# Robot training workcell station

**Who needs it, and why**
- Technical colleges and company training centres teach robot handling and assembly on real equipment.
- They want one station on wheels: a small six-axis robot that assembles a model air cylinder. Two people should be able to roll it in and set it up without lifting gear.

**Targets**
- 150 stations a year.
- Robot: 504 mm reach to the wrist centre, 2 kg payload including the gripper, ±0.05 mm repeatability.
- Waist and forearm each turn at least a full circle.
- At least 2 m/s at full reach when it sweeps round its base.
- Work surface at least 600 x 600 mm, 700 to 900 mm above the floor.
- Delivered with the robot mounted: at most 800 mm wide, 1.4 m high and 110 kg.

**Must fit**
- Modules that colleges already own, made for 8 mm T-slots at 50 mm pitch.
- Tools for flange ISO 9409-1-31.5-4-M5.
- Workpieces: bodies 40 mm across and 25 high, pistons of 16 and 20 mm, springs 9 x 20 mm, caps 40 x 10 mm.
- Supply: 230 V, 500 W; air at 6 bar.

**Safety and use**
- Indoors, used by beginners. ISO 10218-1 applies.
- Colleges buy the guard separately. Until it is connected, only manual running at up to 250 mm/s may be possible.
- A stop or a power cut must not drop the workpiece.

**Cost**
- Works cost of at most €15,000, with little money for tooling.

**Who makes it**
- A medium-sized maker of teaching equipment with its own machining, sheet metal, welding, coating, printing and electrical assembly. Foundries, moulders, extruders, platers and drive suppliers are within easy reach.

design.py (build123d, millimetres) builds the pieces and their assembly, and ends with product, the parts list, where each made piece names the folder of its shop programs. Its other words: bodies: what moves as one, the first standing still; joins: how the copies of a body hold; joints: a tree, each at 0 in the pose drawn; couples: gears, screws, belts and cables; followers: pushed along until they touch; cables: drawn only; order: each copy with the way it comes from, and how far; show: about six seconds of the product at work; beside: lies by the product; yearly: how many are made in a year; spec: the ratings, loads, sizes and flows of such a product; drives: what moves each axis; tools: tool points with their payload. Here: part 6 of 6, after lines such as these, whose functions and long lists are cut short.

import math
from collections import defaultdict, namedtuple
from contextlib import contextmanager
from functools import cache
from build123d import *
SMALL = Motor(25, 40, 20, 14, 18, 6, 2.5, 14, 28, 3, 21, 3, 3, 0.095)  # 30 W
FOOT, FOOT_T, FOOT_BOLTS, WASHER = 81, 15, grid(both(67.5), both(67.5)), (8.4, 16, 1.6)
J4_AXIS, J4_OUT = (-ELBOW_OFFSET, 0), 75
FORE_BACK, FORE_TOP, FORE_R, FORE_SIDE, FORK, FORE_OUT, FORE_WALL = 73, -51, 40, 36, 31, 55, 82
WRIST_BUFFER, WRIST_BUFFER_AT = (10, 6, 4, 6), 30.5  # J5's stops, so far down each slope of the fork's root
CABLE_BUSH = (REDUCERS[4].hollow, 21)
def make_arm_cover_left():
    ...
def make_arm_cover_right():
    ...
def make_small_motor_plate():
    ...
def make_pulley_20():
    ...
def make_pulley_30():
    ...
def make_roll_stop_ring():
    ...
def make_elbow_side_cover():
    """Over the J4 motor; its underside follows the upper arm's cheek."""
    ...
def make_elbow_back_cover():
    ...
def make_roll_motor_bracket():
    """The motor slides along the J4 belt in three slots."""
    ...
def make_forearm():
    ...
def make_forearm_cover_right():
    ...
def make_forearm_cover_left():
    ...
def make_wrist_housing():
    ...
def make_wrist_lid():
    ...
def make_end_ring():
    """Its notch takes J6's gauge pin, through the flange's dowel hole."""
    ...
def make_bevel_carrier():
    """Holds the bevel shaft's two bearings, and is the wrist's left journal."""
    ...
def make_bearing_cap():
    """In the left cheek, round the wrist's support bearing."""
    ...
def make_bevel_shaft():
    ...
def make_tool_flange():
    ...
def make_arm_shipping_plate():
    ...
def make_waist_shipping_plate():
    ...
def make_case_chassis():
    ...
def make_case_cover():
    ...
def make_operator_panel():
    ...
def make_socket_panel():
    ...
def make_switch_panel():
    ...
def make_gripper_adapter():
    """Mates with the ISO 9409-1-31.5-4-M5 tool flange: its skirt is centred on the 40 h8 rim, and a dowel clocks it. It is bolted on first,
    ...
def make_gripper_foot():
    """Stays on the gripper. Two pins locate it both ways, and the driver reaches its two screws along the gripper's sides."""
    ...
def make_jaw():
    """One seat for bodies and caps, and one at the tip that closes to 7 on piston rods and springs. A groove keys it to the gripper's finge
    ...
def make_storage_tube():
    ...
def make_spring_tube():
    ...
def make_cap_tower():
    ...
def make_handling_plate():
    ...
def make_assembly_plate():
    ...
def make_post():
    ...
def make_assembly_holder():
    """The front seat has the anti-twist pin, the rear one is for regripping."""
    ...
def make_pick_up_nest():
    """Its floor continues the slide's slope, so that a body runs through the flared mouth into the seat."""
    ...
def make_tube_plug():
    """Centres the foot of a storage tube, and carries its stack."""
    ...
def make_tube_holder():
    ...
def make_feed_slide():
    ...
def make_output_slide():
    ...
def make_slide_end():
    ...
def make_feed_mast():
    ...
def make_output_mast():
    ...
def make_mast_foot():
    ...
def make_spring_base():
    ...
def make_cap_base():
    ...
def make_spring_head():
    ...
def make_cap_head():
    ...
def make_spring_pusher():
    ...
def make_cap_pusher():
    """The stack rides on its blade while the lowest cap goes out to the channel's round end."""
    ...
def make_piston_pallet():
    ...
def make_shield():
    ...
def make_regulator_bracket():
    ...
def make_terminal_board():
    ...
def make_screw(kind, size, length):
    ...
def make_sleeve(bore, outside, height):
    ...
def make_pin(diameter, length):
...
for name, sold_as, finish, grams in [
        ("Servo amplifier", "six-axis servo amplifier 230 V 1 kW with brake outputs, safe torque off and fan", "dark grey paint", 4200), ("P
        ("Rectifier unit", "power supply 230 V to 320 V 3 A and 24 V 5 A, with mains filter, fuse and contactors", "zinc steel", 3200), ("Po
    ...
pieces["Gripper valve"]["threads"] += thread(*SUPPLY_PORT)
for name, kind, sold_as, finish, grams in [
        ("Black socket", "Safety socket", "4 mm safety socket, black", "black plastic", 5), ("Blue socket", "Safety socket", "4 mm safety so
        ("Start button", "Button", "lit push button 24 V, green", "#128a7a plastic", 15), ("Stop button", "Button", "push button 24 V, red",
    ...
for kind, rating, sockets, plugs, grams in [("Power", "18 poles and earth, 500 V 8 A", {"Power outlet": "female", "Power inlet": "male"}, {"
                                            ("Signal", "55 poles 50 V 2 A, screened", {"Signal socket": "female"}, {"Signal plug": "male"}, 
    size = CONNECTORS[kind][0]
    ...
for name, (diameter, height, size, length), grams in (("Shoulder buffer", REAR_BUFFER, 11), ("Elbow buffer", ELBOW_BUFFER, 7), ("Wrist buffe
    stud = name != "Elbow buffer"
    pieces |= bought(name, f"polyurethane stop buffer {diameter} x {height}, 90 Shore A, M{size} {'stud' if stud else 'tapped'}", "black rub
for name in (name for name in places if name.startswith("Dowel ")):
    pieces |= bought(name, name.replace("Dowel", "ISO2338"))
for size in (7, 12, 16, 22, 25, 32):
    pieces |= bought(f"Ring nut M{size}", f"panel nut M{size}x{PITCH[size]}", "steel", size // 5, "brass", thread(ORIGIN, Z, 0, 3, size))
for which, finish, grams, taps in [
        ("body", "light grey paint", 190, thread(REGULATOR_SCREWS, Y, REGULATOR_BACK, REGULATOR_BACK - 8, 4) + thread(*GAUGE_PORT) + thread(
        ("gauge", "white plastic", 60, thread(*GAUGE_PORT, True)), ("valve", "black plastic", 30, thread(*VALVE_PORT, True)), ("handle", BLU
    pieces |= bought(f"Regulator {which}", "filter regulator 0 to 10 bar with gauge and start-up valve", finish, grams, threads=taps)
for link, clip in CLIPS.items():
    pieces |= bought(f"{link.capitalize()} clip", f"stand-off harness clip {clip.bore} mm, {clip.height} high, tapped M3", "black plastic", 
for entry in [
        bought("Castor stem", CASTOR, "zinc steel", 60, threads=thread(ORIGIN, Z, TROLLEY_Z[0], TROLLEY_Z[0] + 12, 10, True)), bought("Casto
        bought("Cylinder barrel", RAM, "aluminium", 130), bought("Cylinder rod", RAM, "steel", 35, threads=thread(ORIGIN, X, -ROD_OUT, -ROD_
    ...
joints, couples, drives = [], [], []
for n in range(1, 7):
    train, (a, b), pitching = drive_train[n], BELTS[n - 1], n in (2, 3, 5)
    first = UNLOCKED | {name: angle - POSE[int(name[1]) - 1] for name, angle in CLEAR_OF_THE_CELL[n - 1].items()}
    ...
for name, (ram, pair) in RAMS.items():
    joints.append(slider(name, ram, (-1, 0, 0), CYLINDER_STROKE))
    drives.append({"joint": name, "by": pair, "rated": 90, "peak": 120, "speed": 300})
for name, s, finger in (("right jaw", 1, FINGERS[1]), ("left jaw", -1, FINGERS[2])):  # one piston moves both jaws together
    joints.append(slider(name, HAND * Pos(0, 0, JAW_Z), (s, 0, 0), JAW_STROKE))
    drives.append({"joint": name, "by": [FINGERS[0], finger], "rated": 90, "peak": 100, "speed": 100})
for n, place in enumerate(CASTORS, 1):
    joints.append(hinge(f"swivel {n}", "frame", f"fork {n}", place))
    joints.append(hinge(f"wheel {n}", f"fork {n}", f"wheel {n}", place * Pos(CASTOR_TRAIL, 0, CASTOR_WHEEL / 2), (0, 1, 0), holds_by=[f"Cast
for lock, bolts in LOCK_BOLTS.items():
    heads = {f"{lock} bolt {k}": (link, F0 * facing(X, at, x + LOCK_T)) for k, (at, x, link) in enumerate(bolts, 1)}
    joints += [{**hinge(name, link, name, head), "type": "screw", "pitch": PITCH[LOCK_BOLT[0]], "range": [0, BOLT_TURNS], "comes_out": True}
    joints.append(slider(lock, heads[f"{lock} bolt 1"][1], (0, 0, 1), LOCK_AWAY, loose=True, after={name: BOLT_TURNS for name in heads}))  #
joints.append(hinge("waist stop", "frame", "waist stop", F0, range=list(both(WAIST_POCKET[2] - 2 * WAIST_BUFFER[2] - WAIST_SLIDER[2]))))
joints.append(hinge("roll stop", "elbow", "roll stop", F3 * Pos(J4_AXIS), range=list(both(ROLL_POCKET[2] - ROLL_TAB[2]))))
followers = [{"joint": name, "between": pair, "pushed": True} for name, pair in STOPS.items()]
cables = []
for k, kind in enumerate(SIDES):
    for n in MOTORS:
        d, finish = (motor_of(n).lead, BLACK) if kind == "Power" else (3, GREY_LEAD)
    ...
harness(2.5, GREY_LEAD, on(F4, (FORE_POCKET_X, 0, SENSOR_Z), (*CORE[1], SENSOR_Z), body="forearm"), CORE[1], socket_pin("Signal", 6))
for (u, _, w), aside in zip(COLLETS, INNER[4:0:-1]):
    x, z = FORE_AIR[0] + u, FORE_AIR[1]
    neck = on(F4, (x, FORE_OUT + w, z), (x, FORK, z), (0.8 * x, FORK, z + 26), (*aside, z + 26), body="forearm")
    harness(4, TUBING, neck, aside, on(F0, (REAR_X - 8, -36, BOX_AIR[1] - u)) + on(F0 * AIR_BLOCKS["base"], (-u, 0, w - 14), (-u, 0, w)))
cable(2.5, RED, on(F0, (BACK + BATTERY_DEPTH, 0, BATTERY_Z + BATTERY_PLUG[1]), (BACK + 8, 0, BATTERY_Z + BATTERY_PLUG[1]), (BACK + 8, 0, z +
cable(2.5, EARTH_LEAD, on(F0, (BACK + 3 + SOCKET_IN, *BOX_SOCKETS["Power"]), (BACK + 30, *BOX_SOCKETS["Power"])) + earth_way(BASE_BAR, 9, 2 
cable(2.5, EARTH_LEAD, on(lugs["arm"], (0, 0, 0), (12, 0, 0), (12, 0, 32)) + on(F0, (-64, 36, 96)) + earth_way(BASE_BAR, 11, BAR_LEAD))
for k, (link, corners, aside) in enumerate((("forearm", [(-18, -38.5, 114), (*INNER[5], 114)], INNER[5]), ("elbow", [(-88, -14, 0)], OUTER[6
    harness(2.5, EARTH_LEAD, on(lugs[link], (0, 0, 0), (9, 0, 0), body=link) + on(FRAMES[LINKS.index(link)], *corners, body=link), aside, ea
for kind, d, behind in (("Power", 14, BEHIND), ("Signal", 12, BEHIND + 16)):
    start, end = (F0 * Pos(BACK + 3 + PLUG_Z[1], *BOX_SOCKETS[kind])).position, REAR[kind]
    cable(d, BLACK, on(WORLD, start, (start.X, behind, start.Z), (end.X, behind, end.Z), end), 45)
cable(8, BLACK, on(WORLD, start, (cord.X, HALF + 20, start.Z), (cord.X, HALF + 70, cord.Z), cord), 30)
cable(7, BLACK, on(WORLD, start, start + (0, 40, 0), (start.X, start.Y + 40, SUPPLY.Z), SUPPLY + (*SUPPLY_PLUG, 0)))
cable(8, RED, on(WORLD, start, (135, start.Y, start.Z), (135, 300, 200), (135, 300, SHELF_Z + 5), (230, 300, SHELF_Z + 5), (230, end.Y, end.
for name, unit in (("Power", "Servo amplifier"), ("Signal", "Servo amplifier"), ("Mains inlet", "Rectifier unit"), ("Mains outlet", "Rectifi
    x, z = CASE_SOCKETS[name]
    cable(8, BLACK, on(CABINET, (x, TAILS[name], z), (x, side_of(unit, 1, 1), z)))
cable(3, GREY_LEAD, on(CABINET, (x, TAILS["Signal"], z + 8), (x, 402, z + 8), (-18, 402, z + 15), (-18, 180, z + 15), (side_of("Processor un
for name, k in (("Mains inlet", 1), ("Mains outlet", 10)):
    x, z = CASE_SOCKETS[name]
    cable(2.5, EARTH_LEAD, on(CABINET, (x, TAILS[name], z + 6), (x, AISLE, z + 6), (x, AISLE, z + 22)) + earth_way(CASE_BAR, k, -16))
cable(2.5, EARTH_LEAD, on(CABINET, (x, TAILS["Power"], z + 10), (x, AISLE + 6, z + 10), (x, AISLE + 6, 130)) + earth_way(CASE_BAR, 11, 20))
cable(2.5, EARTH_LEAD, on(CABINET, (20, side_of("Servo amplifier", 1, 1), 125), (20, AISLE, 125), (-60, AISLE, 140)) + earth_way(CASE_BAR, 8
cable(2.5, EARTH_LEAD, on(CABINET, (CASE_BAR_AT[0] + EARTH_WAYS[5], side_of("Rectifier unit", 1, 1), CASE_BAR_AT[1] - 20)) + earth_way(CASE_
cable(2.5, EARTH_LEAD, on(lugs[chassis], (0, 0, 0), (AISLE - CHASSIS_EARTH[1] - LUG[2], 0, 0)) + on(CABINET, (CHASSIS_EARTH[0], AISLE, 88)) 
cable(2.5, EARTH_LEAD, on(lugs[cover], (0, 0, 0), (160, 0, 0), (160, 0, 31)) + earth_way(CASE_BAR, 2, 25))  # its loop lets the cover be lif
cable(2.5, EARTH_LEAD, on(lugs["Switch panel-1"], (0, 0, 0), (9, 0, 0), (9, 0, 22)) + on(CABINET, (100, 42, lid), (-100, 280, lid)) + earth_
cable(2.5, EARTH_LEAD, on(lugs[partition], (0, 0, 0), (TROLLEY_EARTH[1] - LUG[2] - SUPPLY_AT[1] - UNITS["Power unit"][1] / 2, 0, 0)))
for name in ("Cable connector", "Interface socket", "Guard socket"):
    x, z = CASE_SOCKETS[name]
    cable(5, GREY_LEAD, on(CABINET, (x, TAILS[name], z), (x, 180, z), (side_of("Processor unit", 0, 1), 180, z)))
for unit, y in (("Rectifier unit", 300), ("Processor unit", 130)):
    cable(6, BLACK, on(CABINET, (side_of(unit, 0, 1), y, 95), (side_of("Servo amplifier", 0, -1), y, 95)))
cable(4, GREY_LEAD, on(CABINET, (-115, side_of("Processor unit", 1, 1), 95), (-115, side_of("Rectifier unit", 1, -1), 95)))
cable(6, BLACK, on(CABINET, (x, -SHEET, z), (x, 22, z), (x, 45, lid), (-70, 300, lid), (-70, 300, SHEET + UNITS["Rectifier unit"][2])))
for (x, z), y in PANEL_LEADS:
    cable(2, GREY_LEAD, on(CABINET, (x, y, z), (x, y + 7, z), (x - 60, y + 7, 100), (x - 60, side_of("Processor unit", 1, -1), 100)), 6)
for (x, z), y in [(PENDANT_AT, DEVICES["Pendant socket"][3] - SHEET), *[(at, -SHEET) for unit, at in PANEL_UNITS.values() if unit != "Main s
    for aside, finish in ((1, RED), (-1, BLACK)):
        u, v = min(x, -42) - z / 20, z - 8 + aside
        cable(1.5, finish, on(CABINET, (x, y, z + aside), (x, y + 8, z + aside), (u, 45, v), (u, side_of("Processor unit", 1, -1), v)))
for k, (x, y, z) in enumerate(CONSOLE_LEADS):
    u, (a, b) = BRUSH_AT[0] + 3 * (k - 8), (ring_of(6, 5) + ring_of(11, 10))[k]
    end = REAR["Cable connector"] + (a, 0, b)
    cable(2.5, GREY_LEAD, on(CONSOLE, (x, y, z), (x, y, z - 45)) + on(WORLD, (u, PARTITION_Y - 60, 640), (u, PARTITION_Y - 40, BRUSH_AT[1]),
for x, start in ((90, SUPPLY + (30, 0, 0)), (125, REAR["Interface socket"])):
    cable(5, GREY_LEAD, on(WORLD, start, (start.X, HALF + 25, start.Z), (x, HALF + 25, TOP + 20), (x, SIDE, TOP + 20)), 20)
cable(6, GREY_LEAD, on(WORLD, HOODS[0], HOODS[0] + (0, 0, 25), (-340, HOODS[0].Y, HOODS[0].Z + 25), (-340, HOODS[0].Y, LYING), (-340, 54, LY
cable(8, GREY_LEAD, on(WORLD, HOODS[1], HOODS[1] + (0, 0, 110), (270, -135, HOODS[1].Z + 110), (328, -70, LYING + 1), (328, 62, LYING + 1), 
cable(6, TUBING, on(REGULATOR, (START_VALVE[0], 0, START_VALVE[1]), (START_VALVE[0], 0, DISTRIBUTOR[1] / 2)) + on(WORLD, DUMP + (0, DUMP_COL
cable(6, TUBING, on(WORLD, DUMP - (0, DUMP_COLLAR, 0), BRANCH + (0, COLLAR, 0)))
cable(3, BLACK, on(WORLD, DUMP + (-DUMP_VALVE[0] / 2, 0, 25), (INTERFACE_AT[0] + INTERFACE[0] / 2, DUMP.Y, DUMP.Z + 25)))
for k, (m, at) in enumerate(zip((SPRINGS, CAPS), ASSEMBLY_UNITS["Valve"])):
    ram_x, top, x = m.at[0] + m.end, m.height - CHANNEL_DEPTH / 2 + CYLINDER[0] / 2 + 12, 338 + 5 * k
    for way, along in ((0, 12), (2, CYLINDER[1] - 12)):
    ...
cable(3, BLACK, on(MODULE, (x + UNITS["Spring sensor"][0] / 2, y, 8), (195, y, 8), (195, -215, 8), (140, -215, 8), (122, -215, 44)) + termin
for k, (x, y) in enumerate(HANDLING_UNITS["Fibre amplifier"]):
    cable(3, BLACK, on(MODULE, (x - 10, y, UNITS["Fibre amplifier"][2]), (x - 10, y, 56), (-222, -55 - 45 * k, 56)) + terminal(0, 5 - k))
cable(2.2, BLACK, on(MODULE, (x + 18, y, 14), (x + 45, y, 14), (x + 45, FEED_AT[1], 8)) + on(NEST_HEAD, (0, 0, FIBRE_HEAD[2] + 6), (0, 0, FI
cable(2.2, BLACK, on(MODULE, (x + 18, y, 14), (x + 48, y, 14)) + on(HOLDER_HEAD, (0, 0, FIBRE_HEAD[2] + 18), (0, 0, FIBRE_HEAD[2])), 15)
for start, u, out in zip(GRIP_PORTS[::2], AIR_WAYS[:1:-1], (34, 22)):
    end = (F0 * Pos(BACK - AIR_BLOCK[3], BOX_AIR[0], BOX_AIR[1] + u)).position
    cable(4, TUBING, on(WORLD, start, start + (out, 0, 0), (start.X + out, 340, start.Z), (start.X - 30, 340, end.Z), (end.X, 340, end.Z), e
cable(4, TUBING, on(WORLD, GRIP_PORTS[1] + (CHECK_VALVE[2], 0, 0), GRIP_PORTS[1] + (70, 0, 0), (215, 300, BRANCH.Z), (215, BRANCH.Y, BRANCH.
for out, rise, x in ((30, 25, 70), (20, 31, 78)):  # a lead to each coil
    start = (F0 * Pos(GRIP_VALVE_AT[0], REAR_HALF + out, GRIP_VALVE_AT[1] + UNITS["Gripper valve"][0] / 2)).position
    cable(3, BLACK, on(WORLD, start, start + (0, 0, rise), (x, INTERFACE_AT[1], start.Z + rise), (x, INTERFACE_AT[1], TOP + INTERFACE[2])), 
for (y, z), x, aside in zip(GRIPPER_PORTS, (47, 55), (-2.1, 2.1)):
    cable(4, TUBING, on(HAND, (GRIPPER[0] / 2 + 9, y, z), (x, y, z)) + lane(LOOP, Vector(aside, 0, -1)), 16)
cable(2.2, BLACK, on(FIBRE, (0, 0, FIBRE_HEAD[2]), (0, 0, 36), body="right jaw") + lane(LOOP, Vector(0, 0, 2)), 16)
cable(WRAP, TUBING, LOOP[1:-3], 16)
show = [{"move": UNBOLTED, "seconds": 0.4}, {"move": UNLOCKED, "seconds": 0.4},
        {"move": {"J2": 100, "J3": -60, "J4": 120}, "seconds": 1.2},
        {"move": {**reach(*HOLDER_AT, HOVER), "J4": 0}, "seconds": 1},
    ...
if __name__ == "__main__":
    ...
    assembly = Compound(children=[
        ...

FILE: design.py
        *[place * make_harness_clip("shoulder") for place in places["Shoulder clip"]],  # Shoulder clip
        *[place * make_harness_clip("elbow") for place in places["Elbow clip"]],  # Elbow clip
        *[place * make_harness_clip("forearm") for place in places["Forearm clip"]],  # Forearm clip
        *[place * make_belt(2) for place in places["J2 belt"]],  # J2 belt
        *[place * make_belt(3) for place in places["J3 belt"]],  # J3 belt
        *[place * make_reducer_housing(4) for place in places["J4 reducer housing"]],  # J4 reducer housing
        *[place * make_reducer_output(4) for place in places["J4 reducer output"]],  # J4 reducer output
        *[place * make_reducer_input(4) for place in places["J4 reducer input"]],  # J4 reducer input
        *[place * make_pulley_30() for place in places["Pulley 30"]],  # Pulley 30
        *[place * make_motor_stator(SMALL) for place in places["Small motor stator"]],  # Small motor stator
        *[place * make_motor_rotor(SMALL) for place in places["Small motor rotor"]],  # Small motor rotor
        *[place * make_motor_brake(SMALL) for place in places["Small motor brake"]],  # Small motor brake
        *[place * make_motor_encoder(SMALL) for place in places["Small motor encoder"]],  # Small motor encoder
        *[place * make_roll_motor_bracket() for place in places["Roll motor bracket"]],  # Roll motor bracket
        *[place * make_pulley_20() for place in places["Pulley 20"]],  # Pulley 20
        *[place * make_belt(4) for place in places["J4 belt"]],  # J4 belt
        *[place * make_roll_stop_ring() for place in places["Roll stop ring"]],  # Roll stop ring
        *[place * make_forearm() for place in places["Forearm"]],  # Forearm
        *[place * make_buffer(*WRIST_BUFFER) for place in places["Wrist buffer"]],  # Wrist buffer
        *[place * make_sleeve(CABLE_BUSH[0], CABLE_BUSH[1] + 0.09, FORE_WALL - J4_OUT) for place in places["Cable bush"]],  # Cable bush
        *[place * make_colour_sensor() for place in places["Colour sensor"]],  # Colour sensor
        *[place * make_root_plug() for place in places["Root plug"]],  # Root plug
        *[place * make_wrist_housing() for place in places["Wrist housing"]],  # Wrist housing
        *[place * make_reducer_housing(5) for place in places["J5 reducer housing"]],  # J5 reducer housing
        *[place * make_reducer_output(5) for place in places["J5 reducer output"]],  # J5 reducer output
        *[place * make_reducer_input(5) for place in places["J5 reducer input"]],  # J5 reducer input
        *[place * make_bevel_carrier() for place in places["Bevel carrier"]],  # Bevel carrier
        *[place * make_bearing_ring("686", True) for place in places["Bearing 686 inner"]],  # Bearing 686 inner
        *[place * make_bearing_ring("686", False) for place in places["Bearing 686 outer"]],  # Bearing 686 outer
        *[place * make_bevel_shaft() for place in places["Bevel shaft"]],  # Bevel shaft
        *[place * make_mitre_gear() for place in places["Mitre gear"]],  # Mitre gear
        *[place * make_bearing_ring("6804", True) for place in places["Bearing 6804 inner"]],  # Bearing 6804 inner
        *[place * make_bearing_ring("6804", False) for place in places["Bearing 6804 outer"]],  # Bearing 6804 outer
        *[place * make_bearing_cap() for place in places["Bearing cap"]],  # Bearing cap
        *[place * make_reducer_housing(6) for place in places["J6 reducer housing"]],  # J6 reducer housing
        *[place * make_reducer_output(6) for place in places["J6 reducer output"]],  # J6 reducer output
        *[place * make_reducer_input(6) for place in places["J6 reducer input"]],  # J6 reducer input
        *[place * make_end_ring() for place in places["End ring"]],  # End ring
        *[place * make_tool_flange() for place in places["Tool flange"]],  # Tool flange
        *[place * make_wrist_lid() for place in places["Wrist lid"]],  # Wrist lid
        *[place * make_small_motor_plate() for place in places["Small motor plate"]],  # Small motor plate
        *[place * make_belt(5) for place in places["J5 belt"]],  # J5 belt
        *[place * make_belt(6) for place in places["J6 belt"]],  # J6 belt
        *[place * make_forearm_cover_left() for place in places["Forearm cover left"]],  # Forearm cover left
        *[place * make_arm_cover_left() for place in places["Arm cover left"]],  # Arm cover left
        *[place * make_forearm_cover_right() for place in places["Forearm cover right"]],  # Forearm cover right
        *[place * make_arm_cover_right() for place in places["Arm cover right"]],  # Arm cover right
        *[place * make_elbow_side_cover() for place in places["Elbow side cover"]],  # Elbow side cover
        *[place * make_elbow_back_cover() for place in places["Elbow back cover"]],  # Elbow back cover
        *[place * make_sleeve(*WASHER) for place in places["Washer M8"]],  # Washer M8
        *[place * make_arm_shipping_plate() for place in places["Arm shipping plate"]],  # Arm shipping plate
        *[place * make_waist_shipping_plate() for place in places["Waist shipping plate"]],  # Waist shipping plate
        *[place * make_post() for place in places["Post"]],  # Post
        *[place * make_handling_plate() for place in places["Handling plate"]],  # Handling plate
        *[place * make_assembly_holder() for place in places["Assembly holder"]],  # Assembly holder
        *[place * make_pin(4, 16) for place in places["Holder pin"]],  # Holder pin
        *[place * make_pick_up_nest() for place in places["Pick-up nest"]],  # Pick-up nest
        *[place * make_tube_plug() for place in places["Tube plug"]],  # Tube plug
        *[place * make_tube_holder() for place in places["Tube holder"]],  # Tube holder
        *[place * make_unit("Fibre amplifier") for place in places["Fibre amplifier"]],  # Fibre amplifier
        *[place * make_standoff() for place in places["Standoff"]],  # Standoff
        *[place * make_terminal_board() for place in places["Terminal board"]],  # Terminal board
        *[place * make_sub_d_plug() for place in places["Sub-D plug"]],  # Sub-D plug
        *[place * make_feed_mast() for place in places["Feed mast"]],  # Feed mast
        *[place * make_feed_slide() for place in places["Feed slide"]],  # Feed slide
        *[place * make_mast_cap() for place in places["Mast cap"]],  # Mast cap
        *[place * make_assembly_plate() for place in places["Assembly plate"]],  # Assembly plate
        *[place * make_spring_base() for place in places["Spring base"]],  # Spring base
        *[place * make_cylinder("barrel") for place in places["Cylinder barrel"]],  # Cylinder barrel
        *[place * make_cylinder("rod") for place in places["Cylinder rod"]],  # Cylinder rod
        *[place * make_spring_pusher() for place in places["Spring pusher"]],  # Spring pusher
        *[place * make_spring_head() for place in places["Spring head"]],  # Spring head
        *[place * make_cap_base() for place in places["Cap base"]],  # Cap base
        *[place * make_cap_pusher() for place in places["Cap pusher"]],  # Cap pusher
        *[place * make_cap_head() for place in places["Cap head"]],  # Cap head
        *[place * make_piston_pallet() for place in places["Piston pallet"]],  # Piston pallet
        *[place * make_shield() for place in places["Shield"]],  # Shield
        *[place * make_unit("Spring sensor") for place in places["Spring sensor"]],  # Spring sensor
        *[place * make_mast_foot() for place in places["Mast foot"]],  # Mast foot
        *[place * make_output_mast() for place in places["Output mast"]],  # Output mast
        *[place * make_output_slide() for place in places["Output slide"]],  # Output slide
        *[place * make_slide_end() for place in places["Slide end"]],  # Slide end
        *[place * make_regulator_bracket() for place in places["Regulator bracket"]],  # Regulator bracket
        *[place * make_interface_box() for place in places["Interface box"]],  # Interface box
        *[place * make_dump_valve() for place in places["Dump valve"]],  # Dump valve
        *[place * make_regulator("body") for place in places["Regulator body"]],  # Regulator body
        *[place * make_regulator("knob") for place in places["Regulator knob"]],  # Regulator knob
        *[place * make_regulator("gauge") for place in places["Regulator gauge"]],  # Regulator gauge
        *[place * make_regulator("valve") for place in places["Regulator valve"]],  # Regulator valve
        *[place * make_regulator("handle") for place in places["Regulator handle"]],  # Regulator handle
        *[place * make_air_distributor() for place in places["Air distributor"]],  # Air distributor
        *[place * make_cable_strap() for place in places["Cable strap"]],  # Cable strap
        *[place * make_case_chassis() for place in places["Case chassis"]],  # Case chassis
        *[place * make_foot() for place in places["Case foot"]],  # Case foot
        *[place * make_unit("Main switch") for place in places["Main switch"]],  # Main switch
        *[place * make_unit("Air filter") for place in places["Air filter"]],  # Air filter
        *[place * make_operator_panel() for place in places["Operator panel"]],  # Operator panel
        *[place * make_unit("Display") for place in places["Display"]],  # Display
        *[place * make_socket_panel() for place in places["Socket panel"]],  # Socket panel
        *[place * make_unit("Port cover") for place in places["Port cover"]],  # Port cover
        *[place * make_switch_panel() for place in places["Switch panel"]],  # Switch panel
        *[place * make_unit("Mains inlet") for place in places["Mains inlet"]],  # Mains inlet
        *[place * make_unit("Mains outlet") for place in places["Mains outlet"]],  # Mains outlet
        *[place * make_unit("Interface socket") for place in places["Interface socket"]],  # Interface socket
        *[place * make_legend_plate(False) for place in places["Round legend plate"]],  # Round legend plate
        *[place * make_device("Mode switch") for place in places["Mode switch"]],  # Mode switch
        *[place * make_device("Pendant socket") for place in places["Pendant socket"]],  # Pendant socket
        *[place * make_device("Guard socket") for place in places["Guard socket"]],  # Guard socket
        *[place * make_device("Key") for place in places["Grey key"]],  # Grey key
        *[place * make_nut(7, 11, 3) for place in places["Ring nut M7"]],  # Ring nut M7
        *[place * make_device("Key") for place in places["Green key"]],  # Green key
        *[place * make_device("Key") for place in places["Red key"]],  # Red key
        *[place * make_unit("Servo amplifier") for place in places["Servo amplifier"]],  # Servo amplifier
        *[place * make_unit("Processor unit") for place in places["Processor unit"]],  # Processor unit
        *[place * make_unit("Rectifier unit") for place in places["Rectifier unit"]],  # Rectifier unit
        *[place * make_case_cover() for place in places["Case cover"]],  # Case cover
        *[place * make_pendant("case") for place in places["Teach pendant"]],  # Teach pendant
        *[place * make_pendant("stop") for place in places["Pendant stop"]],  # Pendant stop
        *[place * make_pendant_plug() for place in places["Pendant plug"]],  # Pendant plug
        *[place * make_gripper_adapter() for place in places["Gripper adapter"]],  # Gripper adapter
        *[place * make_gripper_foot() for place in places["Gripper foot"]],  # Gripper foot
        *[place * make_gripper("body") for place in places["Gripper body"]],  # Gripper body
        *[place * make_gripper("slide") for place in places["Gripper slide"]],  # Gripper slide
        *[place * make_jaw() for place in places["Jaw"]],  # Jaw
        *[place * make_fibre_head() for place in places["Fibre head"]],  # Fibre head
        *[place * make_cap_tower() for place in places["Cap tower"]],  # Cap tower
        *[place * make_storage_tube() for place in places["Storage tube"]],  # Storage tube
        *[place * make_spring_tube() for place in places["Spring tube"]],  # Spring tube
        *[place * make_mains_plug() for place in places["Mains plug"]],  # Mains plug
        *[place * make_pin(3, 8) for place in places["Dowel 3x8"]],  # Dowel 3x8
        *[place * make_pin(3, 16) for place in places["Dowel 3x16"]],  # Dowel 3x16
        *[place * make_pin(4, 12) for place in places["Dowel 4x12"]],  # Dowel 4x12
        *[place * make_pin(5, 10) for place in places["Dowel 5x10"]],  # Dowel 5x10

        *[place * make_pin(5, 12) for place in places["Dowel 5x12"]],  # Dowel 5x12
        *[place * make_pin(6, 24) for place in places["Dowel 6x24"]],  # Dowel 6x24
        *[place * make_screw("Button screw", 3, 5) for place in places["Button screw M3x5"]],  # Button screw M3x5
        *[place * make_screw("Button screw", 4, 8) for place in places["Button screw M4x8"]],  # Button screw M4x8
        *[place * make_screw("Button screw", 6, 10) for place in places["Button screw M6x10"]],  # Button screw M6x10
        *[place * make_screw("Button screw", 6, 14) for place in places["Button screw M6x14"]],  # Button screw M6x14
        *[place * make_screw("Screw", 6, 20) for place in places["Screw M6x20"]],  # Screw M6x20
        *[place * make_screw("Set screw", 3, 8) for place in places["Set screw M3x8"]],  # Set screw M3x8
        *[place * make_screw("Screw", 5, 16) for place in places["Screw M5x16"]],  # Screw M5x16
        *[place * make_screw("Screw", 4, 10) for place in places["Screw M4x10"]],  # Screw M4x10
        *[place * make_screw("Screw", 4, 8) for place in places["Screw M4x8"]],  # Screw M4x8
        *[place * make_screw("Screw", 4, 35) for place in places["Screw M4x35"]],  # Screw M4x35
        *[place * make_screw("Screw", 5, 12) for place in places["Screw M5x12"]],  # Screw M5x12
        *[place * make_screw("Screw", 5, 10) for place in places["Screw M5x10"]],  # Screw M5x10
        *[place * make_screw("Tapping screw", 2.9, 9.5) for place in places["Tapping screw"]],  # Tapping screw
        *[place * make_screw("Button screw", 3, 6) for place in places["Button screw M3x6"]],  # Button screw M3x6
        *[place * make_screw("Screw", 4, 12) for place in places["Screw M4x12"]],  # Screw M4x12
        *[place * make_screw("Screw", 5, 20) for place in places["Screw M5x20"]],  # Screw M5x20
        *[place * make_screw("Screw", 5, 30) for place in places["Screw M5x30"]],  # Screw M5x30
        *[place * make_screw("Button screw", 4, 10) for place in places["Button screw M4x10"]],  # Button screw M4x10
        *[place * make_screw("Button screw", 3, 10) for place in places["Button screw M3x10"]],  # Button screw M3x10
        *[place * make_screw("Screw", 4, 16) for place in places["Screw M4x16"]],  # Screw M4x16
        *[place * make_screw("Screw", 3, 10) for place in places["Screw M3x10"]],  # Screw M3x10
        *[place * make_screw("Screw", 3, 16) for place in places["Screw M3x16"]],  # Screw M3x16
        *[place * make_screw("Screw", 3, 6) for place in places["Screw M3x6"]],  # Screw M3x6
        *[place * make_screw("Set screw", 2.5, 5) for place in places["Set screw M2.5x5"]],  # Set screw M2.5x5
        *[place * make_screw("Screw", 3, 8) for place in places["Screw M3x8"]],  # Screw M3x8
        *[place * make_screw("Screw", 3, 20) for place in places["Screw M3x20"]],  # Screw M3x20
        *[place * make_screw("Screw", 3, 12) for place in places["Screw M3x12"]],  # Screw M3x12
        *[place * make_screw("Set screw", 3, 5) for place in places["Set screw M3x5"]],  # Set screw M3x5
        *[place * make_screw("Screw", 2.5, 6) for place in places["Screw M2.5x6"]],  # Screw M2.5x6
        *[place * make_screw("Button screw", 3, 8) for place in places["Button screw M3x8"]],  # Button screw M3x8
        *[place * make_screw("Screw", 8, 25) for place in places["Screw M8x25"]],  # Screw M8x25
        *[place * make_screw("Button screw", 6, 12) for place in places["Button screw M6x12"]],  # Button screw M6x12
        *[place * make_screw("Screw", 8, 20) for place in places["Screw M8x20"]],  # Screw M8x20
        *[place * make_screw("Thumb screw", 6, 28) for place in places["Thumb screw M6x28"]],  # Thumb screw M6x28
        *[place * make_screw("Screw", 4, 20) for place in places["Screw M4x20"]],  # Screw M4x20
        *[place * make_screw("Thumb screw", 6, 22) for place in places["Thumb screw M6x22"]],  # Thumb screw M6x22
        *[place * make_screw("Screw", 6, 14) for place in places["Screw M6x14"]],  # Screw M6x14
        *[place * make_screw("Screw", 6, 12) for place in places["Screw M6x12"]],  # Screw M6x12
    ])

# This cell has no guard, and the arm can pinch and strike. In manual mode it moves at 250 mm/s at most, and only while the pendant's enabling switch is held.
product = {
    "name": "Robot training cell",
    "yearly": 150,
    "pieces": pieces,
    "bodies": bodies,
    "joins": joins,
    "joints": joints,
    "couples": couples,
    "followers": followers,
    "drives": drives,
    "tools": [{"on": "Tool flange-1", "at": list(F6.position), "payload_kg": 2}],
    "cables": cables,
    "beside": ["Mains plug-1"],
    "order": steps[0],
    "show": show,
    "spec": {"grams": 95000, "volts": 230, "watts": 500, "mates": [["Tool flange-1", "PCD 31.5"]]},
}
